We need a small driverless vehicle that drives under a rack, lifts it, carries it and sets it down. Our customers are integrators who build such vehicles into their own transport systems for factories. They'll take about 150 a year. It has to carry 300 kg with the load's centre up to 500 mm above the vehicle's top and 80 mm off its middle. Speed is 40 m/min, on 24 V because the sites already have those chargers, and it should run 6 hours between charges.

The racks are fixed. They have a flat underside 405 mm above the floor and a leg at each corner, with 750 mm clear between the legs both ways. Once lifted, the legs need at least 35 mm of air below them. The vehicle must be able to turn on the spot between the legs while the rack keeps its heading, because the aisles don't leave room to swing it. Magnetic guide tape and floor tags are already laid. Floors are dry and indoors, with slopes to 2 % and lips to 5 mm. People walk in the same aisles, so it has to suit ISO 3691-4, and one person must be able to push a dead vehicle clear. Keep it under 160 kg ready to run, which is what the service van's crane lifts.

Price sits in the middle of the market: it has to last, but nobody pays for show. We're a sheet-metal and machining shop. There's no budget for press tools or moulds, and two fitters will build it with ordinary hand tools.

---

**What the racks and floors demand**

The rack leaves 405 mm of height and 750 mm between its legs. Their inner corners are 375 × √2 = 530 mm from the middle, so the whole vehicle must turn inside that radius. I take 130 kg for the vehicle, or 430 kg laden, which is 4.2 kN. With the rack raised, its centre can be 946 mm above the floor, and the joint centre of gravity is at about 720 mm. Starting at 0.4 m/s² up a 2 % slope, with 2 % rolling drag, takes 172 + 84 + 84 = 340 N.

**Turning about the middle**

A single steered drive wheel would be cheaper, but the vehicle would then turn about a fixed axle. With that axle 270 mm behind the middle, the nose would sweep 670 mm and hit the legs. Two driven wheels on the centre line turn the vehicle about its own middle. The outermost point is the rear safety edge, at 442 mm.

**Grip that grows with the load**

Two drive wheels and four castors on a rigid frame would leave a drive wheel hanging over a dip. Sprung drive wheels would need about 800 N each when laden. That is 1.6 kN together, more than the empty vehicle's 1.28 kN, so the springs would lift it off its castors.

I use rockers instead. Each carries a drive wheel and a front castor on a pin 115 mm ahead of the axle, and the rear castors share a pivoting beam. The frame rests on three pins. Driving forward, with the castors trailing 25 mm, the rockers carry 295/410 = 72 % of a central load and the drive wheels 120/235 = 51 % of that. This is 37 %, however heavy a central load is.

With the load 80 mm forward, the joint centre moves 56 mm. The drive brakes hold 0.22 N m each. With the gearboxes' losses that is 0.22 × 30 × 2 / (0.075 × 0.85) = 207 N, or 0.48 m/s² laden, and rolling drag of 2 % makes it nearly 0.7. A stop equal to 0.7 m/s² adds 51 mm, giving 107 mm, just behind the rocker pins at 115 mm. Brakes of 0.32 N m would take it to 122 mm. The drives' own ramp is 0.3 m/s², or 0.5 with a 2 % slope. A rocker pin carries about 2.4 kN at worst. A hard stop in reverse, with the load 80 mm rearward, puts 4.2 × 222/360 = 2.6 kN on the beam's pin. Steel stops with a polyurethane face end each swing at 3 degrees.

**Drives**

The 340 N needs 340 × 0.075 / 2 = 12.8 N m at each wheel. A 200 W servo motor with a 30:1 hollow-shaft gearbox gives 0.64 × 30 × 0.85 = 16 N m continuously and 40 N m at peak. With a central load and both front castors against a 5 mm lip, the push is about 860 N, or 32 N m a wheel; with the load 80 mm forward it is 38 N m. On the level the motors can do it, but the tyres need friction of about 0.55. With the load 80 mm rearward, the rear castors also ask for 38 N m a wheel, and a friction of about 0.8.

Each keyed axle runs in two 6005 bearings. In reverse the front castors swing forward, and a drive wheel carries up to 1.4 kN. It overhangs, so the outer bearing takes 1.4 × 29.7/22 = 1.9 kN, against a static rating of about 6.5 kN.

**Lifting 300 kg in a low body**

A scissor lift starts nearly flat. At 10 degrees it would need 3.2 / tan 10° = 18 kN of push. One upright ball screw, 32 × 5, pushes straight against the 3.2 kN weight of the rack and lift plates. The nut turns and the screw sinks into a hollow pillar, so the height isn't used twice. The torque is 3,200 × 0.005 / (2π × 0.9) = 2.8 N m, and a 200 W motor through 25:1 gives about 14 N m. At 3000 rpm the plate rises 10 mm/s through its 60 mm stroke.

The screw's top floats 0.3 mm sideways on spherical washers, so it carries thrust and the nut's torque but no tilt. Four hardened 25 mm C45 shafts take the tilt. Offset and braking together give 235 + 148 = 383 N m, or 96 N m a shaft. In an 80 mm bush the edge pressure is 6M/(dL²) = 3.6 MPa, against 25 MPa allowed. The offset alone presses each bush with 2.2 kN in all. At a friction of 0.15 the four add 1.3 kN to the lift, which is rated for 8 kN.

**Keeping the rack's heading**

The load plate turns on a 55 × 120 × 15 crossed roller bearing in the lift plate. Its moment is about 346 N m, an equivalent load near 10 kN against 29.5 kN static. A 100 W motor through 600:1 turns the rack at 5 rpm while the vehicle turns the other way beneath it.

Both plates are 15.88 mm 6061. In steel the lift plate alone would be about 9 kg heavier.

**A frame and shell without tooling**

At 150 a year a pressed or moulded body can't repay its tool. The shell is 1.9 mm DC01, laser-cut flat, rolled and seam-welded. The frame is a 7.94 mm S235 base plate with 4.76 mm ribs that locate by tabs. A central 3.2 kN between the pins bends it by 3.2 × 115 × 270 / 385 = 258 N m. The two long ribs, at their 40 mm openings and without help from the plate, see 25 MPa, and about twice that with the rated offset and a hard stop. Behind them the bare plate carries the rear pin. Starting up a slope with the load rearward puts 2.2 kN on the trailing castors, and 2.2 kN × 80 mm over 200 × 7.94 mm is 84 MPa.

Welding pulls the plate out of flat, so the seats of the lift's pillar and four posts are milled to one plane afterwards. The five columns are faced as a set to 216 mm. The pinions, of 42CrMo4, are hobbed and then hardened.

**People around it**

A safety scanner looks out through a slot in the nose, 170 mm above the floor. From full speed a stop at 0.3 m/s² takes 0.74 m, plus 0.07 m of response. A separate speed monitor reads the wheel and lift encoders, so a hung PLC can't hide a runaway. The brakes then bite after about 0.22 m. Down a 2 % slope they leave 176 / 430 − 0.2 = 0.21 m/s², which takes another 1.04 m, so the field reaches 1.5 m. A pressure edge guards the rear, where speed is held to 0.08 m/s: down the same slope the stop takes 20 mm of the edge's 25 mm give. A switch strip under the lift plate stops it on a hand. A held button frees the wheel brakes for pushing. It draws on eight lithium cells stuck inside the shell, since flat drive batteries would leave the brakes locked. The cells are changed every five years, with the shell off.

**Power and leads**

Two sealed 12 V, 38 Ah lead-acid blocks hold a nominal 912 Wh, or at most 152 W for six hours. Lithium would save weight, but the mass limit doesn't call for it at this price. The blocks slide out through a rear hatch once their plug, straps and retaining bar are undone. Drive leads hang in loops at the rockers, and the lift's five leads hang in a U that rolls with the stroke. Drivers, relays and PLC share one removable plate in the nose.

**Building and servicing**

The frame is welded, milled and coated first, then takes the rockers and beam. The lift is built on the bench, where its bearing nut can be reached, and bolted down whole. Tray, controls and lift plate follow. The shell comes down next, on four screws reached from above, and two plugs part it from the frame. Batteries, deck and load plate close the vehicle.

**Check against the brief**

The pressure edges asked for below, on the flanks and corners, aren't in the model that follows yet, and they hold up its release.

- Rack height: met, 386 mm lowered under 405.
- Air under the legs: met, 446 − 405 = 41 mm.
- Passing between the legs: met, 587 mm wide over the stop button, with 78 mm free on that side and 85 mm on the other.
- Turning between the legs: met, 442 mm against 530.
- Rack heading: met by the turntable.
- 300 kg at the rated offset: to be tested. In the hardest braked stop, rolling drag included, the joint centre comes within 115 − 107 = 8 mm of the rocker pins. That is with brakes of 0.22 N m and the empty vehicle's own centre at its middle, which has to be worked out. Up to 0.27 N m the joint centre still stays behind the pins, so the brakes' maker has to confirm that they never exceed that. Past the pins, the rockers' stops would have to hold the frame. A lip struck at speed can take it there for a moment, so their hold has to be calculated.
- 40 m/min: met, 85 rpm on a 150 mm wheel.
- 24 V: met, two 12 V blocks in series. Whether the sites' chargers suit lead-acid and the 15 A socket with its pilot contacts has to be asked. Six hours: not shown. The route's mean draw has to be set against the 152 W, less what the blocks lose at that rate, and then tested on a real route.
- Slopes: met, 12.8 N m a wheel to start up 2 % against 16 N m continuous, and the brakes' 176 N hold the 84 N downhill pull. Lips of 5 mm: to be tested. The floor may not give the friction of 0.8 that a rearward load needs from a standstill, and on a 2 % slope a load 80 mm forward or rearward asks for 41 N m a wheel, just over the 40 N m peak. So the controls take lips at 0.3 m/s or more. The laden vehicle then brings 430 × 0.3² / 2 = 19 J, and lifting the rear castors takes 4,200 × 171/410 × 0.005 = 8.8 J. After a stop against a lip it backs off 150 mm, and at 0.4 m/s² comes back with √(2 × 0.4 × 0.15) = 0.35 m/s.
- Tape and tags: met, with a tape sensor at each end and a tag reader between.
- Pushing a dead vehicle: a held button releases the brakes even when the batteries are flat; the effort is to be tested. Laden and against a lip it is the 860 N above, too much for one person, so a wedge to ramp the lip has to go with the vehicle. All four brakes take 1.2 A, so the release's own 1.4 Ah frees the two on the wheels for an hour at least.
- Mass: my figure is 130 kg, and a piece-by-piece estimate is nearer 143 kg. Both are under 160; to be weighed.
- ISO 3691-4: not met yet, and then to be assessed. The flanks have no sensor and the rear edge doesn't wrap the corners, so the vehicle leaves a rack nose first and reverses only to correct its place or to back off from a lip. A turn on the spot can still pin someone beside it, so pressure edges must cover the flanks and all four corners, and the turn be slow enough to stop within their give. They take some of the room beside the legs. At the rear edge's depth of 42 mm they would leave 43 mm there, but make the vehicle 664 mm wide, more than the 640 mm scanner field that passes between the legs. Their depth, the turn's speed, the bend round the corners' 100 mm radius and the way for their leads have to be worked out together.
- Life: not shown. Fatigue of the frame's welds and of the bare plate, and wear of bushes and tyres, need a sum for the buyer's yearly lifts and distance, which aren't known yet.
- Two fitters with hand tools: met for screws, circlips and the bearing nut. Bushes, dowels, axle bearings and clinch nuts need a press, so the shop must fit them beforehand.
- Price: not costed.

design.py (build123d, millimetres) builds the pieces and their assembly, and ends with product, the parts list, where each made piece names the folder of its shop programs. Its other words: bodies: what moves as one, the first standing still; joins: how the copies of a body hold; joints: a tree, each at 0 in the pose drawn; stops: copies that meet at the end of a range; couples: gears, screws, belts and cables; rolls: how it runs on the floor; cables: drawn only; order: each copy with the way it comes from, and how far; show: about six seconds of the product at work; along: threaded on before the wire is fixed; carries: the load of its use; yearly: how many are made in a year; spec: the ratings, loads, sizes and flows of such a product; turn: leaves its place by turning; drives: what moves each axis; tools: tool points with their payload. Part 1 of 4:

FILE: design.py
"""Jacking lift transport AGV for 300 kg: two driven wheels on rockers, a ball-screw lift and a turntable."""

import math

from build123d import *


# Stock thicknesses
FOIL_T, STRIP_T, SHEET_T, DECK_T, RIB_T, BASE_T, ARM_T, PLATE_T = 0.46, 1.52, 1.9, 3.04, 4.76, 7.94, 12.7, 15.88
BEND_R = 2  # inside radius of every brake bend

# Metric screws
PITCH = {3: 0.5, 4: 0.7, 5: 0.8, 6: 1, 8: 1.25, 12: 1.75}
CLEAR = {3: 3.4, 4: 4.5, 5: 5.5, 6: 6.6, 8: 9}
CAP_HEAD = {3: 5.5, 4: 7, 5: 8.5, 6: 10, 8: 13}
BUTTON_HEAD = {4: (7.6, 2.2), 6: (10.5, 3.3), 8: (14, 4.4)}
HEX_KEY = {3: 2.5, 4: 3, 5: 4, 6: 5, 8: 6}
SUNK_M3 = 6.72  # ISO 10642 head
SINK_M5 = (9.5, 5.5)  # counterbore: diameter, depth
CLINCH = {3: (4.2, 6.3, 1.5), 4: (5.4, 7.9, 2)}  # hole, body, height
LEAD_IN = 0.5
FIT = 0.04  # running and slip fits, taken off the shaft
TIGHT = 0.012  # bearing journals, k5
DOWEL_D, DOWEL_PRESS, DOWEL_SLIP = 6, 5.98, 6.02  # the pin and its two reamed holes

# Shell
LENGTH, WIDTH, HEM_Z, DECK_Z = 800, 580, 32, 345
END_R, CORNER_R = 330, 100
LAND = 3  # flat between two rolled radii
END_X = LENGTH / 2 - END_R
WALL_Y = WIDTH / 2 - SHEET_T
WALL_R = END_R - SHEET_T
SEAM_X, SEAM_GAP = -180, 0.2  # welded seam in the left side
POCKET_L, POCKET_H, POCKET_R, POCKET_Z, POCKET_DEEP, POCKET_LIP = 256, 68, 14, 261, 20, 6
PANEL_Y = POCKET_DEEP - WIDTH / 2
PANEL_HOLE = 22.3  # IEC 60947-5-1 panel hole
BUTTON_Z, BUTTON_PITCH, STOP_X = 265, 44, -88
BUTTON_X = [-33 + k * BUTTON_PITCH for k in range(4)]
LABEL_W, LABEL_H, LABEL_Z = 28, 13, 241
SLOT_X, SLOT_Z, SLOT_H = 317, 110, 73
SLOT_Y = math.sqrt(WALL_R**2 - (SLOT_X - END_X) ** 2)
SLOT_HOLES, SLOT_HOLE_PITCH, SLOT_RELIEF = 11, 39, 8
ROOF_TOP = SLOT_Z + SLOT_H + SHEET_T
SHELF_TAB_Y, SHELF_TAB_W = 120, 20
SCANNER, SCANNER_X, SCANNER_EARS, SCANNER_HEAD = (70, 80, 65), 349, [(0, 50), (0, -50)], (54, 48, 28)  # stands on the slot's roof, with its head in the slot
LAMP_ANGLE, LAMP_SPAN, LAMP_Z, LAMP_H = -25, 28, 290, 32
LAMP_SEAT_R, LAMP_BRACKET_W, LAMP_BRACKET_H, LAMP_SCREWS, LAMP_SLEEVE = 303, 180, 44, [(66, 0), (-66, 0)], 13
LUG_X, LUG_W, LUG_L, LUG_SCREW_Y, LUG_KEY_HOLE = 183, 26, 30, 271, 16  # the shell is screwed down from above, through holes in the ledge
SERVICE_Z, SERVICE_L = 285, 320  # a second pocket in the left side
DISPLAY_X, SOUNDER_X, RELEASE_X, CHARGE_X, ISOLATOR_X = -104, -25, 20, 86, 130
PANEL_FUSES, FUSE_HOLE = [(52, 16), (52, -16)], 12.3  # for the charger and for the brake release
RELEASE_BATTERY, RELEASE_BATTERY_AT = (74, 44, 38), (127, 208)  # stuck inside the left side, below the service pocket
DISPLAY, DISPLAY_CUT = (96, 48), (92, 45)  # IEC 61554 case and its cut-out
EDGE_Z, EDGE_SPAN, EDGE_ANGLES, EDGE_SLEEVE = 58, 84, (-36, -12, 12, 36), 8  # rear safety edge
EDGE_H, EDGE_CHANNEL, EDGE_DEEP, EDGE_END, EDGE_BEVEL = 30, 8, 42, 15, 11  # it gives 25, and a stop from 0.08 m/s takes up to 20; its ends are bevelled over 11 degrees
HATCH_Z, HATCH_H, HATCH_SPAN, JAMB_SPAN = 237, 194, 84, 6  # battery hatch in the rear end
FUSE_HATCH_AT, FUSE_HATCH_Z, FUSE_HATCH_H, FUSE_HATCH_SPAN = 37, 265, 120, 28  # in the nose's left side, before breaker and fuses
COVER_GAP, COVER_SCREW_Z, FUSE_SCREW_Z, VENT = (0.2, 1), (-75, 0, 75), (-40, 40), (20, 6)  # the gap in degrees and in height
JAMB_SCREW = JAMB_SPAN / 4

# Deck
DECK_GAP, LEDGE_W = 1.2, 32
INSERT_Z = DECK_Z - DECK_T
WELL, WELL_R, INSERT, INSERT_R = 404, 48, 456, 25
OPENING, OPENING_R = 350, 42.5  # the deck lifts off over the lift plate


def four(x, y):
    return [(x, y), (-x, y), (-x, -y), (x, -y)]


def ring(count, circle, start=0):
    return [(circle / 2 * math.cos(a), circle / 2 * math.sin(a)) for a in (math.radians(start + 360 * k / count) for k in range(count))]


def around(centre, points):
    return [(centre[0] + x, centre[1] + y) for x, y in points]


INSERT_SCREWS = four(90, 216) + four(216, 90) + four(208, 208)
INSERT_DRAINS = four(143, 182)
RIM_SCREWS = [(381, 0), (-381, 0)] + four(72, 270) + four(222, 266) + four(340, 155)
TAB_SCREW, VENT_HOLE = (-348, -76), (-338, -54)
DECK_CAP_SCREWS = [RIM_SCREWS[k] for k in (0, 1, 2, 4, 11)] + [TAB_SCREW]
DECK_SUNK_SCREWS = [p for p in RIM_SCREWS if p not in DECK_CAP_SCREWS]

# Frame
BASE_Z, BASE_INSET = 43, 5
UNDER_Z = BASE_Z - BASE_T
RIB_Y, RIB_H, RIB_ENDS, RIB_TABS = 88, 85, (-196, 230), (-120, 20, 205)
CROSS_X, CROSS_Y, CROSS_H, CROSS_END, CROSS_TABS = 76, 192, 70, 45, (-45, 45)
FRONT_RIB_X, ARCH = 172, (56, 8)  # the rockers' seats stand between the cross rib and the front rib
REAR_X = RIB_ENDS[0] + 12
TAB_W, TAB_H, TAB_PLAY, TAB_SLOT_W = 30, 6, 0.2, 5.7
SHELF_Z, STANDOFF_D, STANDOFF_THREAD = 150, 15.875, 16
CONTROL_FEET = [(x, s * 38) for x in (200, 266) for s in (1, -1)]
TRAY_FEET = [(x, s * y) for x, y in ((-178, 140), (-310, 45)) for s in (1, -1)]
TAPE_X, TAG_X, CARRIER_L, CARRIER_W, CARRIER_SCREWS = 350, 210, 200, 50, four(91, 15)
SENSOR_WINDOW, SENSOR_SCREWS = (166, 36), [(-30, 0), (30, 0)]

# Drives and suspension
WHEEL_D, WHEEL_W, WHEEL_OUT, TYRE_T = 150, 40, 278, 20
AXLE_Z = WHEEL_D / 2
ARM_OUT = WHEEL_OUT - WHEEL_W - 4
ARM_IN, ARM_Y = ARM_OUT - ARM_T, ARM_OUT - ARM_T / 2
PIVOT_X, PIVOT_Z, PIVOT_D, SWING = 115, 82, 20, 3  # nearer the drive wheel than the castor: the two drive wheels bear 37 % of the laden weight
BOSS_D, BOSS_SEAT, BOSS_L, BUSH_D, BUSH_FLANGE, BUSH_L = 38.1, 36, 40, 23, 1.5, 16.5
BUSH_CHAMFER = BUSH_FLANGE  # each mouth of the boss clears the bend under the flange of its ISO 3547 bush
SEAT_L, SEAT_H, SEAT_CHEEK = 44, 61, 12
SEAT_GAP = BOSS_L + 2 * BUSH_FLANGE + 0.2
SEAT_W = SEAT_GAP + 2 * SEAT_CHEEK
SEAT_SCREWS, SEAT_DOWELS = four(12, 13), [(0, s * (SEAT_GAP + SEAT_CHEEK) / 2) for s in (1, -1)]
BUFFER_D, BUFFER_H, BUFFER_STUD, BUFFER_ARM, BEAM_BUFFER_ARM, BUFFER_Y = 20, 15, 8, 48, 40, ARM_Y - 2.5
BELLY_Z, ARM_TIP = 56.5, (274, 98, 140)  # the tip: x, lower and upper edge
GUARD_Z, GUARD_W, GUARD_SCREW_X = 155, 62, (-15, 15)
CASTOR_D, CASTOR_H, CASTOR_TRAIL, CASTOR_PLATE, CASTOR_PLATE_T, CASTOR_SCREWS, CASTOR_ROOM = 75, 100, 25, 84, 5, four(32, 32), 68
BEAM_X, BEAM_Y, FRONT_X, FRONT_Y = -270, 140, 260, 160
CASTORS = [(FRONT_X, FRONT_Y), (FRONT_X, -FRONT_Y), (BEAM_X, BEAM_Y), (BEAM_X, -BEAM_Y)]
SEATS = [(PIVOT_X, ARM_Y, 0), (PIVOT_X, -ARM_Y, 180), (BEAM_X, 0, 90)]
BUFFERS = [(PIVOT_X + k * BUFFER_ARM, s * BUFFER_Y) for s in (1, -1) for k in (1, -1)] + [(BEAM_X, k * BEAM_BUFFER_ARM) for k in (1, -1)]
GEARBOX, GEARBOX_W, GEARBOX_NOSE, HYPOID = 84, 62, 60, 20
GEARBOX_Y = ARM_IN - GEARBOX_W / 2
HOUSING_D, HOUSING_FLANGE, HOUSING_FLANGE_T, HOUSING_END, HOUSING_SCREWS = 56, 88, 6, 28, ring(4, 75, 45)
AXLE_D, JOURNAL_D, BEARING_D, BEARING_W, SPACER_L = 20, 25, 47, 12, 10  # bearing 6005
BEARING_IN = 1 - ARM_T  # along the axle, from the arm's outer face
BEARING_OUT = BEARING_IN + 2 * BEARING_W + SPACER_L
AXLE_END, JOURNAL_END, HUB_FACE, HUB_D, HUB_PILOT, WHEEL_WEB = -70, BEARING_IN - 3.5, 36, 60, 30, 5.5
OUTPUT_L = 54  # the gearbox's hollow shaft slides on the axle, 1.5 clear of the journal
WHEEL_SCREWS = ring(6, 46)
AXLE_KEY, AXLE_KEY_AT = (6, 6, 40), -44  # DIN 6885 A
WASHER_D = 30
DRIVE_RATIO = 30
TIE_PLATE, TIE_X, TIE_Z, TIE_SPAN = (72, 65), (-20, 20), 139, 26  # holds the motor's three leads on the gearbox

# Servo motors and gearboxes: 60 mm flange, pilot 50, four M5 on 70, shaft 14
MOTOR, MOTOR_PILOT, MOTOR_SCREWS, MOTOR_SHAFT, ROTOR_SHAFT = 60, 50, ring(4, 70, 45), 14, 12
STATOR_200W, STATOR_100W, BRAKE_L, ENCODER_L = 72, 52, 28, 25

# Lift below the deck
STROKE, LEAD, MODULE, BACKLASH = 60, 5, 2, 0.12
LIFT_TEETH, LIFT_PINION_TEETH, LIFT_RATIO = 65, 26, 10
LIFT_PINION = (0, MODULE * (LIFT_TEETH + LIFT_PINION_TEETH) / 2)
MOUNT_Z, MOUNT, MOUNT_R, MOUNT_NOTCH = 258, 312, 28, (-92, 144)
MOUNT_TOP = MOUNT_Z + ARM_T
PILLAR_D, PILLAR_BORE, PILLAR_SCREWS, PILLAR_THREAD = 114.3, 82.55, ring(6, 102), 16
THRUST_D, THRUST_BORE, THRUST_W, THRUST_PROUD = 90, 50, 20, 3  # bearing 7210
HUB_Z = MOUNT_Z + THRUST_PROUD
LIFT_RIM, NUT_SEAT, HUB_END = (18, 38), 45, -56  # from the hub's shoulder
TAB_SLOT, TAB_FLOOR, WEB_HOLE = 6.2, 22.3, 11  # for the tab of a DIN 5406 washer; the pillar's screws go in through the gear's web
NUT_D, NUT_L, NUT_FLANGE, NUT_FLANGE_T, SCREW_D = 50, 52, 80, 12, 32  # ball screw 32 x 5, DIN 69051
NUT_SCREWS = [p for k, p in enumerate(ring(8, 65)) if k % 4 != 2]
NIPPLE_AT, NIPPLE_R = 22.5, 39.5  # in the nut's flange; a grease gun reaches it under the raised plate
SCREW_L, SCREW_END_D, SCREW_KEY = 120, 20, (6, 6, 16)
FLOAT, END_FLOAT = 0.3, 0.8  # the screw's end floats in its flange, sideways and under its end washer: it carries thrust, and the guides take the tilt
BALL_D, BALL_BORE, BALL_H, BALL_R = 36, 21, 6.3, 27  # spherical washer DIN 6319 C 21
CONE_BORE, CONE_H, CONE_MOUTH, CONE_SLOPE = 23.2, 7.5, 31, math.radians(30)  # its seat, DIN 6319 D 23.2
BALL_CENTRE = CONE_H - CONE_MOUTH / 2 * math.tan(CONE_SLOPE) + BALL_R / math.cos(CONE_SLOPE)
BALL_STACK = BALL_CENTRE - math.sqrt(BALL_R**2 - (BALL_BORE / 2) ** 2) + BALL_H
GUIDE, GUIDE_D, GUIDE_BUSH_D, GUIDE_BUSH_L, GUIDE_FLANGE, GUIDE_FLANGE_T = 128, 25, 33, 80, 56, 8
GUIDES, GUIDE_SCREWS = four(GUIDE, GUIDE), ring(4, 44, 45)
POST_D, POST_BORE, POST_BORE_DEEP, POST_PILOT, POST_SCREWS, POST_THREAD = 53.975, 32, 138, 14, [(-18, 0), (18, 0)], 22
POST_SEAT, POST_SEAT_DEEP, PILOT_HOLE = GUIDE_BUSH_D + 0.1, 62, POST_PILOT + 0.3  # a post is centred by its bush above, and by its pilot below
PILLAR_SPOT, POST_SPOT, POST_FOOT, SPOT_DEEP = 116, 50, (49, 2.5), 1  # the five columns stand on spot faces, milled to one plane on the welded frame
COLUMN_Z = BASE_Z - SPOT_DEEP
HOLDER_D, HOLDER_SOCKET, HOLDER_SEAT, HOLDER_SINK, HOLDER_SCREWS = 50.8, 50, (51.1, 2), (15, 8.5), ring(4, 37, 45)
HOLDER_Z = MOUNT_TOP + GUIDE_FLANGE_T
GUIDE_END_Z = HOLDER_Z - GUIDE_BUSH_L - STROKE
ANGLE_DROP, ANGLE_NOSE, PINION_SEAT, LIFT_PINION_L, PINION_HUB_D = 56, 55, 8, 34, 30
HOOD_X, HOOD_Y, HOOD_H, HOOD_FOOT, HOOD_BORE = 72, (-72, 126), 34, 20, 88
HOOD_SCREWS = [(x, y) for x in (-45, 45) for y in (HOOD_Y[0] - 12, HOOD_Y[1] + 12)]
FLAG_Y, FLAG_X, FLAG_L, FLAG_SCREWS = -140, (-20, 14), 65, [(-12, -120), (6, -120)]
SWITCH_X, SWITCH_Z, SWITCH_SCREW_Y, BRACKET_SCREWS = 24, (280, 336), 10, [(38, FLAG_Y), (52, FLAG_Y)]
MAIN_CLIPS, MAIN_CLIP_REACH = [(-78, 149), (78, 149), (-78, -149)], 12  # the screws of the clips that hold the battery's leads

# Lift plate and load plate
LIFT_Z, LIFT_PLATE, LIFT_PLATE_R = 343, 345, 40
LOAD_Z, LOBE, LOBE_R, WAIST = 370, 146, 50, 173
BIG_HOLES, BIG_HOLE_D = four(80, 145), 23
EYE_D = 12  # the four holes in the lobes are tapped for DIN 580 eyes, which lift the whole vehicle
SLEW_D, SLEW_BORE, SLEW_W, SLEW_FLOOR = 120, 55, 15, 7  # crossed roller bearing
SLEW_Z, SLEW_INNER, SLEW_OUTER = LIFT_Z + SLEW_FLOOR, ring(8, 65), ring(8, 105, 22.5)
FLANGE_T, FLANGE_HUB, FLANGE_L = 12, 40, 19
TURN_TEETH, TURN_PINION_TEETH, TURN_RATIO, TURN_GEAR_W = 108, 18, 100, 10
TURN_PINION = (-MODULE * (TURN_TEETH + TURN_PINION_TEETH) / 2, 0)
TURN_HUB, TURN_RIM, TURN_WEB, TURN_PILOT = 76, 170, 4, 40
TURN_BOX_L, TURN_PINION_SEAT, TURN_PINION_HUB, TURN_PINION_L = 80, 4, 12, 22
ZERO_AT, TURN_DOWEL = ring(1, 190, 210)[0], (0, 95)
TURN_GUARD_T, TURN_GUARD_W, TURN_GUARD_GAP, TURN_GUARD_SCREWS = 8, 12, 3, ring(4, 238, 45)  # the black guard ring between the plates
RIM_STRIP_W, RIM_STRIP_H, RIM_STRIP_IN = 10, 6, 2  # switch strip under the lift plate's rim
LEAD_Y, LEAD_TIE_Z, LEAD_SCREWS = -66.1, 125, around(TURN_PINION, [(-12, -82), (12, -82)])  # the lift's leads hang in a loop from a bracket beside the turn motor
EAR_X, EAR_TIE_Z, EAR_W = -50, 180, 31  # the loop's other end is tied to an ear of the long rib

# Batteries and controls
BATTERY, BATTERY_X, MAT_T = (165, 197, 170), -244, 4
TRAY_Z = SHELF_Z + SHEET_T
BATTERY_TOP = TRAY_Z + MAT_T + BATTERY[2]
TRAY_PLAY, TRAY_LIP, STRAP_W = 3, 12, 25
BAR_W, BAR_FOOT, BAR_H, BAR_TONGUE = 148, 36, 30, 24  # a screwed bar closes the tray toward the hatch
BAR_SCREWS, LINK_SCREWS, LINK_CASE = [(-19, 62), (-19, -62)], [(-19, 40), (-19, -40)], (26, 68, 34)
PLUG, PLUG_LAP, PLUG_POLES, PLUG_SCREWS = (37, 48, 16), 15, 16, [(9.5, -21), (-9.5, -21)]  # one half of the battery connector; the screws count from the middle of the pair
SOCKET_X, SOCKET_Z, SOCKET_TONGUE, SOCKET_DROP = -367, 140, 60, 42  # the vehicle's half hangs on a tongue of the tray, below the batteries' way out
CONTROL_X, CONTROL_FRONT, CONTROL_W, CONTROL_TOP = 178, 312, 414, 330  # clear of what falls through the deck's opening
CONTROL_FACE = CONTROL_X + SHEET_T
DRIVER, DRIVER_X, DRIVER_Y, DRIVER_EAR = (118, 76, 34), 248, (167, -167, 88, -88), 53
MONITOR_W, MONITOR_PORTS = 45, {"link": -30, "lift": -12, "wheels": 6}  # the speed monitor stands between the drivers, and is as long and as high
GROMMET_Y, GROMMET_Z, GROMMET_HOLE = (178, -178, 75, -75), 216, 40
RAIL_Z, RAIL_Y, RAIL_SCREW_Y, RAIL_H = 281, (-92, 251), (-60, 215), 7.5  # EN 60715 rail, 35 x 7.5
POLE_PITCH, RAIL_GAP, TERMINAL_ROW = 9, 1.5, 33
RAIL_UNITS = {  # from right to left: poles, depth
    "Shell plug": (3, 50), "PLC": (8, 70), "Converter": (4, 62), "Safety relay": (5, 70), "Precharge relay": (1, 62),
    "Terminal block": (5, 48), "Fuse block": (1, 62), "Contactor": (4, 70), "Breaker": (2, 66), "Power plug": (3, 50),
}
BOARD, BOARD_T, BOARD_Y, BOARD_SCREWS, BOARD_LIFT = (110, 70), 1.6, -150, four(50, 30), 8
BOARD_PLUGS = {"right brake": (-30, -29), "left brake": (-18, -29), "turn brake": (-6, -29), "lift brake": (6, -29), "signals": (24, -29),
               "supply": (-26, 29), "PLC": (-2, 29), "safety": (-48, 14), "release": (-48, 4)}

LOW = (Align.CENTER, Align.CENTER, Align.MIN)
HIGH = (Align.CENTER, Align.CENTER, Align.MAX)


# Sketches and features that several pieces share

def drill(points, z, d, depth=None, way=1):
    """Holes of diameter d into the face at z; way -1 goes in from below."""
    with Locations(*[Location((x, y, z), (0 if way > 0 else 180, 0, 0)) for x, y in points]):
        if depth:
            Cylinder(d / 2, depth, align=HIGH, mode=Mode.SUBTRACT)
        else:
            Hole(d / 2)


def lead_in(points, z, d, way=1):
    """Chamfers the mouths of bores of diameter d in the face at z."""
    with Locations(*[Location((x, y, z), (0 if way > 0 else 180, 0, 0)) for x, y in points]):
        Cone(d / 2 - LEAD_IN, d / 2 + LEAD_IN, 2 * LEAD_IN, align=HIGH, mode=Mode.SUBTRACT)


def tap(points, z, d, depth, way=1):
    """Blind threads, with the core hole three pitches deeper."""
    drill(points, z, d, depth, way)
    drill(points, z, core(d), depth + 3 * PITCH[d], way)


def core(d):
    return round(d - PITCH[d] + 0.01, 1)


def broken(profile):
    """The corners (r, z) of a turned section; a third number is that corner's chamfer."""
    points = []
    for k, (r, z, *size) in enumerate(profile):
        for other in (profile[k - 1], profile[(k + 1) % len(profile)]) if size else ():
            span = math.dist((r, z), other[:2])
            points.append((r + (other[0] - r) * size[0] / span, z + (other[1] - z) * size[0] / span))
        if not size:
            points.append((r, z))
    return points


def section(profile):
    with BuildSketch(Plane.XZ) as sketch:
        with BuildLine():
            Polyline(*broken(profile), close=True)
        make_face()
    return sketch.sketch


def outline(corners, radius):
    with BuildSketch() as sketch:
        with BuildLine():
            Polyline(*corners, close=True)
        make_face()
        fillet(sketch.vertices(), radius)
    return sketch.sketch


def bent(corners, plane):
    """Section of a bent sheet, from the corners of its middle line."""
    with BuildSketch(plane) as sketch:
        with BuildLine():
            FilletPolyline(*corners, radius=BEND_R + SHEET_T / 2)
        trace(line_width=SHEET_T)
    return sketch.sketch


def plan(inset, z):
    """The body's plan, inset from the outside of the shell."""
    step, big, small = END_R - CORNER_R, END_R - inset, CORNER_R - inset
    turn = math.asin((WIDTH / 2 - CORNER_R) / math.hypot(step, LAND)) - math.atan2(LAND, step)
    a = Vector(END_X + big * math.cos(turn), big * math.sin(turn))
    b = a + Vector(-math.sin(turn), math.cos(turn)) * LAND
    c = Vector(b.X - small * math.cos(turn), WIDTH / 2 - inset)
    with BuildSketch(Plane.XY.offset(z)) as sketch:
        with BuildLine():
            for sx, sy in four(1, 1):
                Line((sx * a.X, sy * a.Y), (sx * b.X, sy * b.Y))
                RadiusArc((sx * b.X, sy * b.Y), (sx * c.X, sy * c.Y), -sx * sy * small)
            for s in (1, -1):
                ThreePointArc((s * a.X, -a.Y), (s * (END_X + big), 0), (s * a.X, a.Y))
                Line((-c.X, s * c.Y), (c.X, s * c.Y))
        make_face()
    return sketch.sketch


def sector(middle, span, z):
    """A wedge from the centre of the front end, for cuts square to the rolled wall."""
    with BuildSketch(Plane.XY.offset(z)) as sketch:
        with BuildLine():
            Polyline((END_X, 0), *[Vector(END_X, 0) + Vector(2 * END_R, 0).rotate(Axis.Z, middle + s * span / 2) for s in (-1, 1)], close=True)
        make_face()
    return sketch.sketch


def radial(angle, r, z=0):
    """A place on a rolled wall about the z axis, facing out."""
    return Rot(0, 0, angle) * Pos(r, 0, z) * Rot(0, 90, 0)


def teeth(count, z):
    """Involute spur teeth, 20 degrees, the first tooth on +x."""
    pitch = MODULE * count / 2
    base, tip, root = pitch * math.cos(math.radians(20)), pitch + MODULE, pitch - 1.25 * MODULE
    involute = lambda r: math.tan(a := math.acos(min(base / r, 1))) - a
    half = lambda r: (math.pi * MODULE / 2 - BACKLASH) / (2 * pitch) + involute(pitch) - involute(r)
    at = lambda r, a: (r * math.cos(a), r * math.sin(a))
    foot, edges = max(base, root), []
    for k in range(count):
        a, step = 2 * math.pi * k / count, 2 * math.pi / count
        for s in (-1, 1):
            edges.append(Edge.make_three_point_arc(*[at(r, a + s * half(r)) for r in (foot, 0.6 * foot + 0.4 * tip, tip)]))
            if foot > root:
                edges.append(Edge.make_line(at(root, a + s * half(foot)), at(foot, a + s * half(foot))))
        edges.append(Edge.make_three_point_arc(at(tip, a - half(tip)), at(tip, a), at(tip, a + half(tip))))
        edges.append(Edge.make_three_point_arc(at(root, a + half(foot)), at(root, a + step / 2), at(root, a + step - half(foot))))
    return Plane.XY.offset(z) * Face(Wire(edges))


def keyway(bore, width, deep):
    """A broached DIN 6885 keyway on +x."""
    Box(bore / 2 + deep, width, 400, align=(Align.MIN, Align.CENTER, Align.CENTER), mode=Mode.SUBTRACT)


def key_slot(key, z, floor):
    """A DIN 6885 A key's outline on the +x side of a shaft."""
    with BuildSketch(Plane.YZ.offset(floor)) as sketch:
        with Locations((0, z)):
            SlotOverall(key[2], key[0], rotation=90)
    return sketch.sketch


def seat_points(points):
    return [(x + v.X, y + v.Y) for x, y, turn in SEATS for v in (Vector(p).rotate(Axis.Z, turn) for p in points)]


CARRIERS = [(TAPE_X, 90), (-TAPE_X, 90), (TAG_X, 0)]
CARRIER_HOLES = [(x + v.X, v.Y) for x, turn in CARRIERS for v in (Vector(p).rotate(Axis.Z, turn) for p in CARRIER_SCREWS)]
POST_HOLES = [p for g in GUIDES for p in around(g, POST_SCREWS)]
BUSH_HOLES = [p for g in GUIDES for p in around(g, GUIDE_SCREWS)]
HOLDER_HOLES = [p for g in GUIDES for p in around(g, HOLDER_SCREWS)]


# Shell and deck

def make_shell():
    with BuildPart() as shell:
        extrude(plan(0, HEM_Z), DECK_Z - HEM_Z, dir=(0, 0, 1))
        extrude(plan(SHEET_T, HEM_Z), DECK_Z - HEM_Z, dir=(0, 0, 1), mode=Mode.SUBTRACT)
        extrude(sector(0, 2 * math.degrees(math.asin(SLOT_Y / WALL_R)), SLOT_Z), SLOT_H, dir=(0, 0, 1), mode=Mode.SUBTRACT)
        extrude(sector(LAMP_ANGLE, LAMP_SPAN, LAMP_Z - LAMP_H / 2), LAMP_H, dir=(0, 0, 1), mode=Mode.SUBTRACT)
        with BuildSketch(Plane.XZ):
            with Locations((0, POCKET_Z)):
                RectangleRounded(POCKET_L, POCKET_H, POCKET_R)
        extrude(amount=WIDTH, mode=Mode.SUBTRACT)
        with BuildSketch(Plane.XZ):  # seam and service pocket
            with Locations((SEAM_X, 0)):
                Rectangle(SEAM_GAP, 4 * DECK_Z)
            with Locations((0, SERVICE_Z)):
                RectangleRounded(SERVICE_L, POCKET_H, POCKET_R)
        extrude(amount=-WIDTH, mode=Mode.SUBTRACT)
        extrude(Rot(0, 0, 180) * sector(0, HATCH_SPAN, HATCH_Z - HATCH_H / 2), HATCH_H, dir=(0, 0, 1), mode=Mode.SUBTRACT)
        extrude(sector(FUSE_HATCH_AT, FUSE_HATCH_SPAN, FUSE_HATCH_Z - FUSE_HATCH_H / 2), FUSE_HATCH_H, dir=(0, 0, 1), mode=Mode.SUBTRACT)
        with Locations(*[edge_place(a) for a in EDGE_ANGLES]):
            Cylinder(CLEAR[4] / 2, 10, mode=Mode.SUBTRACT)
        with Locations(edge_place(0)):
            Cylinder(EDGE_SLEEVE / 2 + 0.5, 10, mode=Mode.SUBTRACT)
    return shell.part


def edge_place(angle):
    return Pos(-END_X, 0, EDGE_Z) * Rot(0, 0, angle) * Pos(-WALL_R, 0, 0) * Rot(0, 90, 0)


def upright(inner, outer, high):
    return section([(inner, -high / 2), (outer, -high / 2), (outer, high / 2), (inner, high / 2)])


def make_cover(span, high, screw_z):
    with BuildPart() as cover:
        revolve(upright(WALL_R, END_R, high - 2 * COVER_GAP[1]), revolution_arc=span - 2 * COVER_GAP[0])
        with Locations(*[radial(span / 2 - COVER_GAP[0] + s * (span / 2 - JAMB_SCREW), WALL_R, z) for s in (1, -1) for z in screw_z]):
            Cylinder(CLEAR[4] / 2, 10, mode=Mode.SUBTRACT)
    return cover.part


def make_battery_cover():
    with BuildPart() as cover:
        add(make_cover(HATCH_SPAN, HATCH_H, COVER_SCREW_Z))
        with Locations(*[radial(HATCH_SPAN / 2 - COVER_GAP[0] + a, WALL_R, z) for a in range(-20, 21, 4) for z in COVER_SCREW_Z[::2]]):
            Box(*VENT, 10, mode=Mode.SUBTRACT)  # air comes in low; warm air and the cells' gas go out high
    return cover.part


def make_fuse_cover():
    return make_cover(FUSE_HATCH_SPAN, FUSE_HATCH_H, FUSE_SCREW_Z)


def make_hatch_jamb(high=HATCH_H, screw_z=COVER_SCREW_Z):
    with BuildPart() as jamb:
        revolve(upright(WALL_R - RIB_T, WALL_R, high), revolution_arc=JAMB_SPAN)
        with Locations(*[radial(JAMB_SCREW, WALL_R, z) for z in screw_z]):
            Cylinder(4 / 2, 20, mode=Mode.SUBTRACT)
    return jamb.part


def make_fuse_jamb():
    return make_hatch_jamb(FUSE_HATCH_H, FUSE_SCREW_Z)


def make_deck_ledge():
    with BuildPart() as ledge:
        extrude(plan(SHEET_T, 0), RIB_T, dir=(0, 0, 1))
        extrude(plan(SHEET_T + LEDGE_W, 0), RIB_T, dir=(0, 0, 1), mode=Mode.SUBTRACT)
        with BuildSketch():
            with Locations((TAB_SCREW[0] - 10, TAB_SCREW[1])):
                SlotOverall(40, 20)
        extrude(amount=RIB_T)
        drill(DECK_CAP_SCREWS, RIB_T, 4)
        drill(DECK_SUNK_SCREWS, RIB_T, 3)
        drill(four(LUG_X, LUG_SCREW_Y), RIB_T, LUG_KEY_HOLE)
    return ledge.part


def make_shell_lug():
    with BuildPart() as lug:
        with BuildSketch() as flat:
            Rectangle(LUG_W, LUG_L, align=(Align.CENTER, Align.MAX))
            fillet(flat.vertices().group_by(Axis.Y)[0], 8)
        extrude(amount=BASE_T)
        drill([(0, LUG_SCREW_Y - WALL_Y)], BASE_T, CLEAR[6])
    return lug.part


def make_pocket_wall(length=POCKET_L):
    with BuildPart() as wall:
        with BuildSketch():
            RectangleRounded(length + 2 * STRIP_T, POCKET_H + 2 * STRIP_T, POCKET_R + STRIP_T)
            RectangleRounded(length, POCKET_H, POCKET_R, mode=Mode.SUBTRACT)
            Rectangle(SEAM_GAP, POCKET_H, align=(Align.CENTER, Align.MIN), mode=Mode.SUBTRACT)
        extrude(amount=POCKET_DEEP - SHEET_T)
    return wall.part


def make_service_wall():
    return make_pocket_wall(SERVICE_L)


POCKET_BACK = (POCKET_L + 2 * POCKET_LIP, POCKET_H + 2 * POCKET_LIP, POCKET_R + POCKET_LIP)


def make_pocket_back():
    with BuildPart() as back:
        with BuildSketch():
            RectangleRounded(*POCKET_BACK)
        extrude(amount=SHEET_T)
        drill([(x, BUTTON_Z - POCKET_Z) for x in (STOP_X, *BUTTON_X)], SHEET_T, PANEL_HOLE)
    return back.part


def make_service_back():
    with BuildPart() as back:
        with BuildSketch():
            RectangleRounded(SERVICE_L + 2 * POCKET_LIP, *POCKET_BACK[1:])
            with Locations((DISPLAY_X, 0)):
                RectangleRounded(*DISPLAY_CUT, 1, mode=Mode.SUBTRACT)
        extrude(amount=SHEET_T)
        drill([(x, 0) for x in (SOUNDER_X, RELEASE_X, CHARGE_X, ISOLATOR_X)], SHEET_T, PANEL_HOLE)
        drill(PANEL_FUSES, SHEET_T, FUSE_HOLE)
    return back.part


def make_label():
    with BuildPart() as label:
        with BuildSketch():
            RectangleRounded(LABEL_W, LABEL_H, 1)
        extrude(amount=FOIL_T)
    return label.part


def make_slot_shelf():
    with BuildPart() as shelf:
        with BuildSketch():
            with Locations((END_X - SLOT_X, 0)):
                Circle(WALL_R)
            Rectangle(LENGTH, 2 * SLOT_Y - 4, align=(Align.MIN, Align.CENTER), mode=Mode.INTERSECT)
            with Locations((0, SHELF_TAB_Y), (0, -SHELF_TAB_Y)):
                Rectangle(2 * SHEET_T, SHELF_TAB_W)
        extrude(amount=SHEET_T)
    return shelf.part


ROOF_NUTS = around((SCANNER_X - SLOT_X, 0), SCANNER_EARS)


def make_slot_roof():
    with BuildPart() as roof:
        add(make_slot_shelf())
        drill([(SCANNER_X - SLOT_X, 0)], SHEET_T, SCANNER_HEAD[0] + 2)
        drill(ROOF_NUTS, SHEET_T, CLINCH[4][0])
    return roof.part


def make_slot_back():
    with BuildPart() as back:
        with BuildSketch():
            Rectangle(2 * SLOT_Y, SLOT_H + 2 * SHEET_T)
            with GridLocations(2 * SHELF_TAB_Y, SLOT_H + 2 * SHEET_T, 2, 2):
                Rectangle(SHELF_TAB_W + TAB_PLAY, 2 * SHEET_T, mode=Mode.SUBTRACT)
            with Locations((0, 5 - SLOT_H / 2)):
                with GridLocations(SLOT_HOLE_PITCH, 0, SLOT_HOLES, 1):
                    Circle(1.6, mode=Mode.SUBTRACT)
            with GridLocations(2 * SLOT_Y, SLOT_H, 2, 2):
                Circle(SLOT_RELIEF, mode=Mode.SUBTRACT)
        extrude(amount=SHEET_T)
    return back.part


def make_lamp_bracket():
    y, leg = (LAMP_BRACKET_W - SHEET_T) / 2, math.sqrt(WALL_R**2 - (LAMP_BRACKET_W / 2) ** 2) - LAMP_SEAT_R
    with BuildPart() as bracket:
        extrude(bent([(-y, leg), (-y, -SHEET_T / 2), (y, -SHEET_T / 2), (y, leg)], Plane.XZ), LAMP_BRACKET_H / 2, both=True)
        drill(LAMP_SCREWS, 0, CLINCH[3][0])
        drill([(0, 0)], 0, LAMP_SLEEVE + 1)
    return bracket.part


def make_deck():
    with BuildPart() as deck:
        extrude(plan(SHEET_T + DECK_GAP, 0), DECK_T, dir=(0, 0, 1))
        with BuildSketch():
            RectangleRounded(WELL, WELL, WELL_R)
        extrude(amount=DECK_T, mode=Mode.SUBTRACT)
        drill(INSERT_SCREWS + DECK_CAP_SCREWS, DECK_T, CLEAR[4])
        drill([VENT_HOLE], DECK_T, 8)
        with Locations(*[(x, y, DECK_T) for x, y in DECK_SUNK_SCREWS]):
            CounterSinkHole(CLEAR[3] / 2, SUNK_M3 / 2, counter_sink_angle=90)
    return deck.part


def make_deck_insert():
    with BuildPart() as insert:
        with BuildSketch():
            RectangleRounded(INSERT, INSERT, INSERT_R)
            RectangleRounded(OPENING, OPENING, OPENING_R, mode=Mode.SUBTRACT)
        extrude(amount=SHEET_T)
        drill(INSERT_SCREWS, SHEET_T, CLINCH[4][0])
        drill(INSERT_DRAINS, SHEET_T, 4)
    return insert.part


# Frame

def make_base_plate():
    wheel_in, side = WHEEL_OUT - WHEEL_W - 2, WIDTH / 2 + 20
    well = [(-54, 150), (47, 150), (47, wheel_in), (77, wheel_in), (77, side), (-77, side), (-77, wheel_in), (-54, wheel_in)]
    with BuildPart() as base:
        extrude(plan(BASE_INSET, 0), BASE_T, dir=(0, 0, 1))
        for s in (1, -1):
            extrude(outline([(x, s * y) for x, y in well], 5), BASE_T, dir=(0, 0, 1), mode=Mode.SUBTRACT)
        with BuildSketch():
            with Locations(*CASTORS):
                Circle(CASTOR_ROOM)
            for x, turn in CARRIERS:
                with Locations((x, 0)):
                    RectangleRounded(*SENSOR_WINDOW, 4, rotation=turn)
            with Locations(*[(x, s * RIB_Y) for x in RIB_TABS for s in (1, -1)]):
                Rectangle(TAB_W + TAB_PLAY, TAB_SLOT_W)
            with Locations(*[(x, y) for x in (FRONT_RIB_X, CROSS_X, REAR_X) for y in CROSS_TABS]):
                Rectangle(TAB_SLOT_W, TAB_W + TAB_PLAY)
            with Locations((-118, 0)):
                RectangleRounded(90, 120, 15)
        extrude(amount=BASE_T, mode=Mode.SUBTRACT)
        drill(seat_points(SEAT_SCREWS) + POST_HOLES, BASE_T, CLEAR[8])
        drill(PILLAR_SCREWS + CONTROL_FEET + TRAY_FEET, BASE_T, CLEAR[6])
        drill([(0, 0)], BASE_T, PILLAR_SPOT, SPOT_DEEP)
        drill(GUIDES, BASE_T, POST_SPOT, SPOT_DEEP)
        drill(GUIDES, BASE_T, PILOT_HOLE)
        drill(seat_points(SEAT_DOWELS), BASE_T, DOWEL_PRESS)
        drill(BUFFERS + four(LUG_X, LUG_SCREW_Y), BASE_T, 6)
        drill(CARRIER_HOLES, BASE_T, 4)
    return base.part


def make_long_rib():
    rear, front = RIB_ENDS
    with BuildPart() as rib:
        with BuildSketch():
            Polygon((rear, 0), (front, 0), (front, 25), (FRONT_RIB_X + 13, RIB_H), (rear, RIB_H), align=None)
            with Locations(*[(x, 0) for x in RIB_TABS]):
                Rectangle(TAB_W, 2 * TAB_H)
            with Locations((CROSS_X, 0), (FRONT_RIB_X, 0)):
                Rectangle(RIB_T + TAB_PLAY, CROSS_H, mode=Mode.SUBTRACT)
            with Locations((EAR_X, RIB_H)):
                RectangleRounded(EAR_W, 2 * (EAR_TIE_Z + 10 - BASE_Z - RIB_H), 3)
            with Locations(*[(EAR_X + s * (EAR_W + TIE_SPAN - 3) / 2, EAR_TIE_Z - BASE_Z) for s in (1, -1)]):
                Rectangle(EAR_W, 6, mode=Mode.SUBTRACT)  # notches for the tie
            with Locations((-115, RIB_H / 2), (-5, RIB_H / 2)):
                SlotOverall(85, 40, mode=Mode.SUBTRACT)
        extrude(amount=RIB_T)
    return rib.part


def make_cross_rib():
    with BuildPart() as rib:
        with BuildSketch():
            Polygon((-CROSS_Y, 0), (CROSS_Y, 0), (CROSS_Y, CROSS_END), (115, CROSS_H), (-115, CROSS_H), (-CROSS_Y, CROSS_END), align=None)
            with Locations(*[(y, 0) for y in CROSS_TABS]):
                Rectangle(TAB_W, 2 * TAB_H)
            with Locations((RIB_Y, CROSS_H), (-RIB_Y, CROSS_H)):
                Rectangle(RIB_T + TAB_PLAY, CROSS_H + TAB_PLAY, mode=Mode.SUBTRACT)
        extrude(amount=RIB_T)
    return rib.part


def make_front_rib():
    with BuildPart() as rib:
        add(make_cross_rib())
        with BuildSketch():
            RectangleRounded(ARCH[0], 2 * ARCH[1], 4)  # bridges the tag reader's carrier
        extrude(amount=RIB_T, mode=Mode.SUBTRACT)
    return rib.part


def make_rear_rib():
    with BuildPart() as rib:
        with BuildSketch():
            Rectangle(2 * RIB_Y - RIB_T - TAB_PLAY, CROSS_H, align=(Align.CENTER, Align.MIN))
            with Locations(*[(y, 0) for y in CROSS_TABS]):
                Rectangle(TAB_W, 2 * TAB_H)
        extrude(amount=RIB_T)
    return rib.part


STANDOFF_L = SHELF_Z - BASE_Z
STANDOFF = [(0, 0), (STANDOFF_D / 2, 0, LEAD_IN), (STANDOFF_D / 2, STANDOFF_L, LEAD_IN), (0, STANDOFF_L)]


def make_standoff():
    with BuildPart() as standoff:
        revolve(section(STANDOFF))
        tap([(0, 0)], STANDOFF_L, 6, STANDOFF_THREAD)
        tap([(0, 0)], 0, 6, STANDOFF_THREAD, -1)
    return standoff.part


def make_sensor_carrier():
    with BuildPart() as carrier:
        with BuildSketch():
            RectangleRounded(CARRIER_L, CARRIER_W, 6)
        extrude(amount=DECK_T)
        drill(CARRIER_SCREWS + SENSOR_SCREWS, DECK_T, CLEAR[4])
        drill([(0, 0)], DECK_T, 16)
    return carrier.part


# Suspension and axles

def sole(reach):
    """An arm's underside at this reach from its pivot: it lands flat on a buffer after SWING degrees."""
    swing = math.radians(SWING)
    return reach, PIVOT_Z - (PIVOT_Z - BASE_Z - BUFFER_H) / math.cos(swing) + abs(reach) * math.tan(swing)


BELLY = [sole(-27), (-12, BELLY_Z), (12, BELLY_Z), sole(27)]  # keeps a web under the pivot


def make_rocker_arm():
    low, (tip, under, over) = AXLE_Z - GEARBOX / 2, ARM_TIP
    corners = [(-46, low), (42, low), *around((PIVOT_X, 0), [sole(42 - PIVOT_X), *BELLY, sole(BUFFER_ARM + 14)]), (tip, under), (tip, over), (tip - 36, over),
               (PIVOT_X + 20, 116), (58, 116), (26, GUARD_Z), (-26, GUARD_Z), (-46, 118)]
    with BuildPart() as arm:
        extrude(outline(corners, 3), ARM_T, dir=(0, 0, 1))
        drill([(0, AXLE_Z)], ARM_T, HOUSING_D)
        lead_in([(0, AXLE_Z)], ARM_T, HOUSING_D)
        lead_in([(0, AXLE_Z)], 0, HOUSING_D, -1)
        drill(around((0, AXLE_Z), HOUSING_SCREWS), ARM_T, CLEAR[6])
        drill([(PIVOT_X, PIVOT_Z)], ARM_T, BOSS_SEAT + 0.1)
        with Locations(*[Location((x, GUARD_Z, ARM_T / 2), (-90, 0, 0)) for x in GUARD_SCREW_X]):
            tap([(0, 0)], 0, 4, 10)
    return arm.part


def make_castor_arm():  # stands on a front castor's pad, and is welded all round to the rocker arm
    pad, top, reach = CASTOR_H + BASE_T, ARM_TIP[2] - 6, ARM_IN - FRONT_Y + CASTOR_PLATE / 2 - 6
    with BuildPart() as arm:
        extrude(outline([(-reach, pad), (0, pad), (0, top), (-35, top), (-reach, pad + 12)], 1.5), ARM_T, dir=(0, 0, 1))
    return arm.part


def make_castor_beam():
    pad, tip = CASTOR_H + BASE_T, BEAM_Y + CASTOR_PLATE / 2 - 6
    half = [sole(BEAM_BUFFER_ARM + 14), (BEAM_Y - CASTOR_PLATE / 2 - 4, pad), (tip, pad), (tip, pad + 12), (60, pad + 24)]
    with BuildPart() as beam:
        extrude(outline(BELLY + half + [(-y, z) for y, z in half[::-1]], 3), ARM_T, dir=(0, 0, 1))
        drill([(0, PIVOT_Z)], ARM_T, BOSS_SEAT + 0.1)
    return beam.part


def make_castor_pad():
    with BuildPart() as pad:
        with BuildSketch():
            RectangleRounded(CASTOR_PLATE, CASTOR_PLATE, 4)
        extrude(amount=BASE_T)
        drill(CASTOR_SCREWS, BASE_T, 6)
    return pad.part


def boss_profile(bore, lead=BUSH_CHAMFER):
    end = BOSS_L / 2
    return [(bore / 2, -end, lead), (BOSS_D / 2, -end, LEAD_IN), (BOSS_D / 2, -ARM_T / 2), (BOSS_SEAT / 2, -ARM_T / 2), (BOSS_SEAT / 2, end, LEAD_IN), (bore / 2, end, lead)]


def make_pivot_boss():
    with BuildPart() as boss:
        revolve(section(boss_profile(BUSH_D)))
    return boss.part


def make_pivot_seat():
    with BuildPart() as seat:
        Box(SEAT_L, SEAT_W, SEAT_H, align=LOW)
        with Locations((0, 0, SEAT_CHEEK)):
            Box(SEAT_L, SEAT_GAP, SEAT_H, align=LOW, mode=Mode.SUBTRACT)
        with Locations(Location((0, 0, PIVOT_Z - BASE_Z), (90, 0, 0))):
            Hole(PIVOT_D / 2)
        chamfer(seat.edges().filter_by(GeomType.CIRCLE).group_by(Axis.Y)[-1], LEAD_IN)
        drill(SEAT_SCREWS, 0, 8)
        drill(SEAT_DOWELS, 0, DOWEL_SLIP, 14, -1)
        drill(SEAT_DOWELS[:1], SEAT_H, 6, SEAT_H - PIVOT_Z + BASE_Z)
    return seat.part


PIN_HEAD, PIN_GROOVE, PIN_END = (25, 4), (19, 1.5), -SEAT_W - 5  # DIN 471 groove
PIVOT_PIN = [(0, PIN_END), ((PIVOT_D - FIT) / 2, PIN_END, 1), ((PIVOT_D - FIT) / 2, 0), (PIN_HEAD[0] / 2, 0), (PIN_HEAD[0] / 2, PIN_HEAD[1], LEAD_IN), (0, PIN_HEAD[1])]


def make_pivot_pin():
    with BuildPart() as pin:
        revolve(section(PIVOT_PIN))
        with BuildSketch(Plane.XY.offset(-SEAT_W)):
            Circle(PIVOT_D)
            Circle(PIN_GROOVE[0] / 2, mode=Mode.SUBTRACT)
        extrude(amount=-PIN_GROOVE[1], mode=Mode.SUBTRACT)
    return pin.part


HOUSING_GROOVE = (49.5, 1.85)  # DIN 472 groove
AXLE_HOUSING = [(20.5, -ARM_T - 2), ((HOUSING_D - FIT) / 2, -ARM_T - 2, LEAD_IN), ((HOUSING_D - FIT) / 2, 0), (HOUSING_FLANGE / 2, 0), (HOUSING_FLANGE / 2, HOUSING_FLANGE_T, LEAD_IN), (30, HOUSING_FLANGE_T),
                (30, HOUSING_END, LEAD_IN), (BEARING_D / 2, HOUSING_END, LEAD_IN), (BEARING_D / 2, BEARING_IN), (20.5, BEARING_IN)]


def make_axle_housing():
    with BuildPart() as housing:
        revolve(section(AXLE_HOUSING))
        drill([(0, 0)], BEARING_OUT, *HOUSING_GROOVE, -1)
        drill(HOUSING_SCREWS, 0, CLEAR[6])
    return housing.part


AXLE = [(0, AXLE_END), ((AXLE_D - FIT) / 2, AXLE_END, 1), ((AXLE_D - FIT) / 2, JOURNAL_END), ((JOURNAL_D + TIGHT) / 2, JOURNAL_END, LEAD_IN), ((JOURNAL_D + TIGHT) / 2, BEARING_OUT), (15.5, BEARING_OUT), (15.5, HOUSING_END + 1),
        (HUB_D / 2, HOUSING_END + 1), (HUB_D / 2, HUB_FACE, LEAD_IN), ((HUB_PILOT - FIT) / 2, HUB_FACE), ((HUB_PILOT - FIT) / 2, HUB_FACE + 4, LEAD_IN), (0, HUB_FACE + 4)]
AXLE_KEY_FLOOR = AXLE_D / 2 - 3.5
AXLE_GROOVE, AXLE_GROOVE_AT = (23.9, 1.5), BEARING_IN - 1.3  # DIN 471 groove; it runs 0.2 under the bearing


def make_axle():
    with BuildPart() as axle:
        revolve(section(AXLE))
        with BuildSketch(Plane.XY.offset(AXLE_GROOVE_AT)):
            Circle(JOURNAL_D)
            Circle(AXLE_GROOVE[0] / 2, mode=Mode.SUBTRACT)
        extrude(amount=AXLE_GROOVE[1], mode=Mode.SUBTRACT)
        drill(WHEEL_SCREWS, HUB_FACE, 6)
        extrude(key_slot(AXLE_KEY, AXLE_KEY_AT, AXLE_KEY_FLOOR), AXLE_D, mode=Mode.SUBTRACT)
    return axle.part

AXLE_SPACER = [(JOURNAL_D / 2 + 0.1, 0, 0.3), (15.5, 0, 0.3), (15.5, SPACER_L, 0.3), (JOURNAL_D / 2 + 0.1, SPACER_L, 0.3)]


def make_axle_spacer():
    with BuildPart() as spacer:
        revolve(section(AXLE_SPACER))
    return spacer.part


HOUSING_SPACER = [(20.5, 0, 0.3), (BEARING_D / 2 - 0.1, 0, 0.3), (BEARING_D / 2 - 0.1, SPACER_L, 0.3), (20.5, SPACER_L, 0.3)]


def make_housing_spacer():
    with BuildPart() as spacer:
        revolve(section(HOUSING_SPACER))
    return spacer.part


def make_cable_plate():
    with BuildPart() as plate:
        with BuildSketch():
            with Locations((0, TIE_PLATE[1] / 2 + 18)):
                RectangleRounded(*TIE_PLATE, 6)
            with Locations(*[(x, TIE_Z - AXLE_Z) for x in TIE_X]):
                with GridLocations(0, TIE_SPAN, 1, 2):
                    SlotOverall(9, 3, mode=Mode.SUBTRACT)
        extrude(amount=SHEET_T)
        drill(HOUSING_SCREWS[:2], SHEET_T, CLEAR[6])
    return plate.part


def make_end_washer():
    with BuildPart() as washer:
        with BuildSketch():
            Circle(WASHER_D / 2)
            Circle(8.4 / 2, mode=Mode.SUBTRACT)
        extrude(amount=RIB_T)
    return washer.part


def make_wheel_guard():
    z = SHEET_T / 2
    with BuildPart() as guard:
        extrude(bent([(-76, -38), (-37, z), (37, z), (76, -38)], Plane.XZ.offset(ARM_T / 2)), GUARD_W, dir=(0, 1, 0))
        drill([(x, 0) for x in GUARD_SCREW_X], SHEET_T, CLEAR[4])
    return guard.part


# Lift

COLUMN_L = MOUNT_Z - COLUMN_Z  # a pillar and its four posts are faced as a set, to one length within 0.02
PILLAR = [(PILLAR_BORE / 2, 0), (PILLAR_D / 2, 0, LEAD_IN), (PILLAR_D / 2, COLUMN_L, LEAD_IN), (THRUST_D / 2, COLUMN_L, LEAD_IN), (THRUST_D / 2, COLUMN_L + THRUST_PROUD - 2 * THRUST_W), (PILLAR_BORE / 2, COLUMN_L + THRUST_PROUD - 2 * THRUST_W)]


def make_pillar():
    with BuildPart() as pillar:
        revolve(section(PILLAR))
        tap(PILLAR_SCREWS, COLUMN_L, 6, PILLAR_THREAD)
        tap(PILLAR_SCREWS, 0, 6, PILLAR_THREAD, -1)
    return pillar.part


GUIDE_POST = [(0, -5), (POST_PILOT / 2, -5, LEAD_IN), (POST_PILOT / 2, 0), (POST_FOOT[0] / 2, 0), (POST_FOOT[0] / 2, POST_FOOT[1]), (POST_D / 2, POST_FOOT[1], LEAD_IN), (POST_D / 2, COLUMN_L, LEAD_IN),
              (POST_SEAT / 2, COLUMN_L, LEAD_IN), (POST_SEAT / 2, COLUMN_L - POST_SEAT_DEEP), (POST_BORE / 2, COLUMN_L - POST_SEAT_DEEP), (POST_BORE / 2, COLUMN_L - POST_BORE_DEEP), (0, COLUMN_L - POST_BORE_DEEP)]


def make_guide_post():
    with BuildPart() as post:
        revolve(section(GUIDE_POST))
        tap(GUIDE_SCREWS, COLUMN_L, 5, 14)
        tap(POST_SCREWS, 0, 8, POST_THREAD, -1)
    return post.part


MOUNT_BORE = 82  # the plate bears on the bearing's outer ring only


def make_mounting_plate():
    with BuildPart() as plate:
        with BuildSketch():
            RectangleRounded(MOUNT, MOUNT, MOUNT_R)
            with Locations((MOUNT_NOTCH[0], 0)):
                RectangleRounded(MOUNT, MOUNT_NOTCH[1], 10, align=(Align.MAX, Align.CENTER), mode=Mode.SUBTRACT)
        extrude(amount=ARM_T)
        chamfer(plate.edges().group_by(Axis.Z)[0], LEAD_IN)
        drill([(0, 0)], ARM_T, MOUNT_BORE)
        drill([(0, 0)], 0, THRUST_D, THRUST_PROUD, -1)
        drill([LIFT_PINION], ARM_T, MOTOR_PILOT)
        drill(GUIDES, ARM_T, GUIDE_BUSH_D)
        drill(BUSH_HOLES + around(LIFT_PINION, MOTOR_SCREWS), ARM_T, CLEAR[5])
        drill(PILLAR_SCREWS, ARM_T, CLEAR[6])
        drill(BRACKET_SCREWS + HOOD_SCREWS + MAIN_CLIPS, ARM_T, 4)
        for points, d in (([(0, 0)], THRUST_D), ([LIFT_PINION], MOTOR_PILOT), (GUIDES, GUIDE_BUSH_D)):
            lead_in(points, 0, d, -1)
    return plate.part


GUIDE_L = HOLDER_Z + HOLDER_SOCKET - GUIDE_END_Z


def shaft_profile(d):
    return [(0, 0), (d / 2, 0, 1 + (d - GUIDE_D) / 2), (d / 2, GUIDE_L, 1 + (d - GUIDE_D) / 2), (0, GUIDE_L)]


def make_guide_shaft():
    with BuildPart() as shaft:
        revolve(section(shaft_profile(GUIDE_D)))
        tap([(0, 0)], GUIDE_L, 8, 20)
        tap([(0, 0)], 0, 8, 20, -1)
    return shaft.part


HOLDER_L = LIFT_Z + HOLDER_SEAT[1] - HOLDER_Z
SHAFT_HOLDER = [((GUIDE_D + FIT) / 2, 0, LEAD_IN), (HOLDER_D / 2, 0, LEAD_IN), (HOLDER_D / 2, HOLDER_L, LEAD_IN), (CLEAR[8] / 2, HOLDER_L), (CLEAR[8] / 2, HOLDER_SOCKET), ((GUIDE_D + FIT) / 2, HOLDER_SOCKET)]


def make_shaft_holder():
    with BuildPart() as holder:
        revolve(section(SHAFT_HOLDER))
        tap(HOLDER_SCREWS, HOLDER_L, 5, 14)
    return holder.part


def tip_radius(count):
    return MODULE * (count / 2 + 1)


HUB_RELIEF = (47.6, -2 * THRUST_W - 1, 3)  # behind the M50 x 1.5 thread: diameter, start, width
LIFT_GEAR = [(SCREW_D / 2 + 2, HUB_END, LEAD_IN), (THRUST_BORE / 2, HUB_END, 1.2), (THRUST_BORE / 2, 0), (31, 0), (31, LIFT_RIM[0]), (tip_radius(LIFT_TEETH), LIFT_RIM[0], LEAD_IN), (tip_radius(LIFT_TEETH), LIFT_RIM[1], LEAD_IN), (42, LIFT_RIM[1]),
             (42, NUT_SEAT, LEAD_IN), (NUT_D / 2, NUT_SEAT, LEAD_IN), (NUT_D / 2, NUT_SEAT - NUT_L + NUT_FLANGE_T - 1), (SCREW_D / 2 + 2, NUT_SEAT - NUT_L + NUT_FLANGE_T - 1)]
TAB_RUN = (HUB_END - 4, -2 * THRUST_W)  # the ends of the slot's middle line
WEB_HOLES = [(y, x) for x, y in PILLAR_SCREWS]


def make_lift_gear():
    with BuildPart() as gear:
        revolve(section(LIFT_GEAR))
        extrude(teeth(LIFT_TEETH, HUB_END), NUT_SEAT - HUB_END, dir=(0, 0, 1), mode=Mode.INTERSECT)
        with BuildSketch(Plane.XY.offset(HUB_RELIEF[1])):
            Circle(THRUST_BORE)
            Circle(HUB_RELIEF[0] / 2, mode=Mode.SUBTRACT)
        extrude(amount=HUB_RELIEF[2], mode=Mode.SUBTRACT)
        extrude(key_slot((TAB_SLOT, 0, TAB_RUN[1] - TAB_RUN[0] + TAB_SLOT), sum(TAB_RUN) / 2, TAB_FLOOR), THRUST_BORE, mode=Mode.SUBTRACT)  # for the lock washer's tab
        drill(WEB_HOLES, LIFT_RIM[1], WEB_HOLE, LIFT_RIM[1] - LIFT_RIM[0])
        tap(NUT_SCREWS, NUT_SEAT, 8, 17)
    return gear.part


def pinion_profile(count, hub, length, bore=MOTOR_SHAFT):
    lead = LEAD_IN + (MOTOR_SHAFT - bore) / 2
    return [(bore / 2, 0, lead), (PINION_HUB_D / 2, 0, LEAD_IN), (PINION_HUB_D / 2, hub), (tip_radius(count), hub, LEAD_IN), (tip_radius(count), length, LEAD_IN), (bore / 2, length, lead)]


LIFT_PINION_HUB = HUB_Z + LIFT_RIM[0] - 1 - MOUNT_Z - PINION_SEAT
PINION_KEYWAY = (MOTOR_SHAFT, 5, 2.3)
LIFT_SET_Z, TURN_SET_Z = LIFT_PINION_HUB - 3.5, TURN_PINION_HUB / 2


def set_screw_place(z):
    """On the shaft, opposite the key."""
    return Location((-(MOTOR_SHAFT - FIT) / 2, 0, z), (0, -90, 0))


def set_screw_hole(z):
    with Locations(set_screw_place(z)):
        Cylinder(4 / 2, PINION_HUB_D - MOTOR_SHAFT + 2, mode=Mode.SUBTRACT)


def make_lift_pinion():
    with BuildPart() as pinion:
        revolve(section(pinion_profile(LIFT_PINION_TEETH, LIFT_PINION_HUB, LIFT_PINION_L)))
        extrude(teeth(LIFT_PINION_TEETH, 0), LIFT_PINION_L, dir=(0, 0, 1), mode=Mode.INTERSECT)
        keyway(*PINION_KEYWAY)
        set_screw_hole(LIFT_SET_Z)
    return pinion.part


FLANGE_BORE = SCREW_END_D + 2 * FLOAT
SCREW_FLANGE = [(FLANGE_BORE / 2, 0, LEAD_IN), (SLEW_D / 2, 0, LEAD_IN), (SLEW_D / 2, FLANGE_T, LEAD_IN), ((FLANGE_HUB - FIT) / 2, FLANGE_T), ((FLANGE_HUB - FIT) / 2, FLANGE_L, LEAD_IN), (FLANGE_BORE / 2, FLANGE_L, LEAD_IN)]
FLANGE_KEYWAY = (FLANGE_BORE, SCREW_KEY[0] + 0.4, 2.8)


def make_screw_flange():
    with BuildPart() as flange:
        revolve(section(SCREW_FLANGE))
        keyway(*FLANGE_KEYWAY)
        drill(SLEW_OUTER, FLANGE_T, 5)
    return flange.part
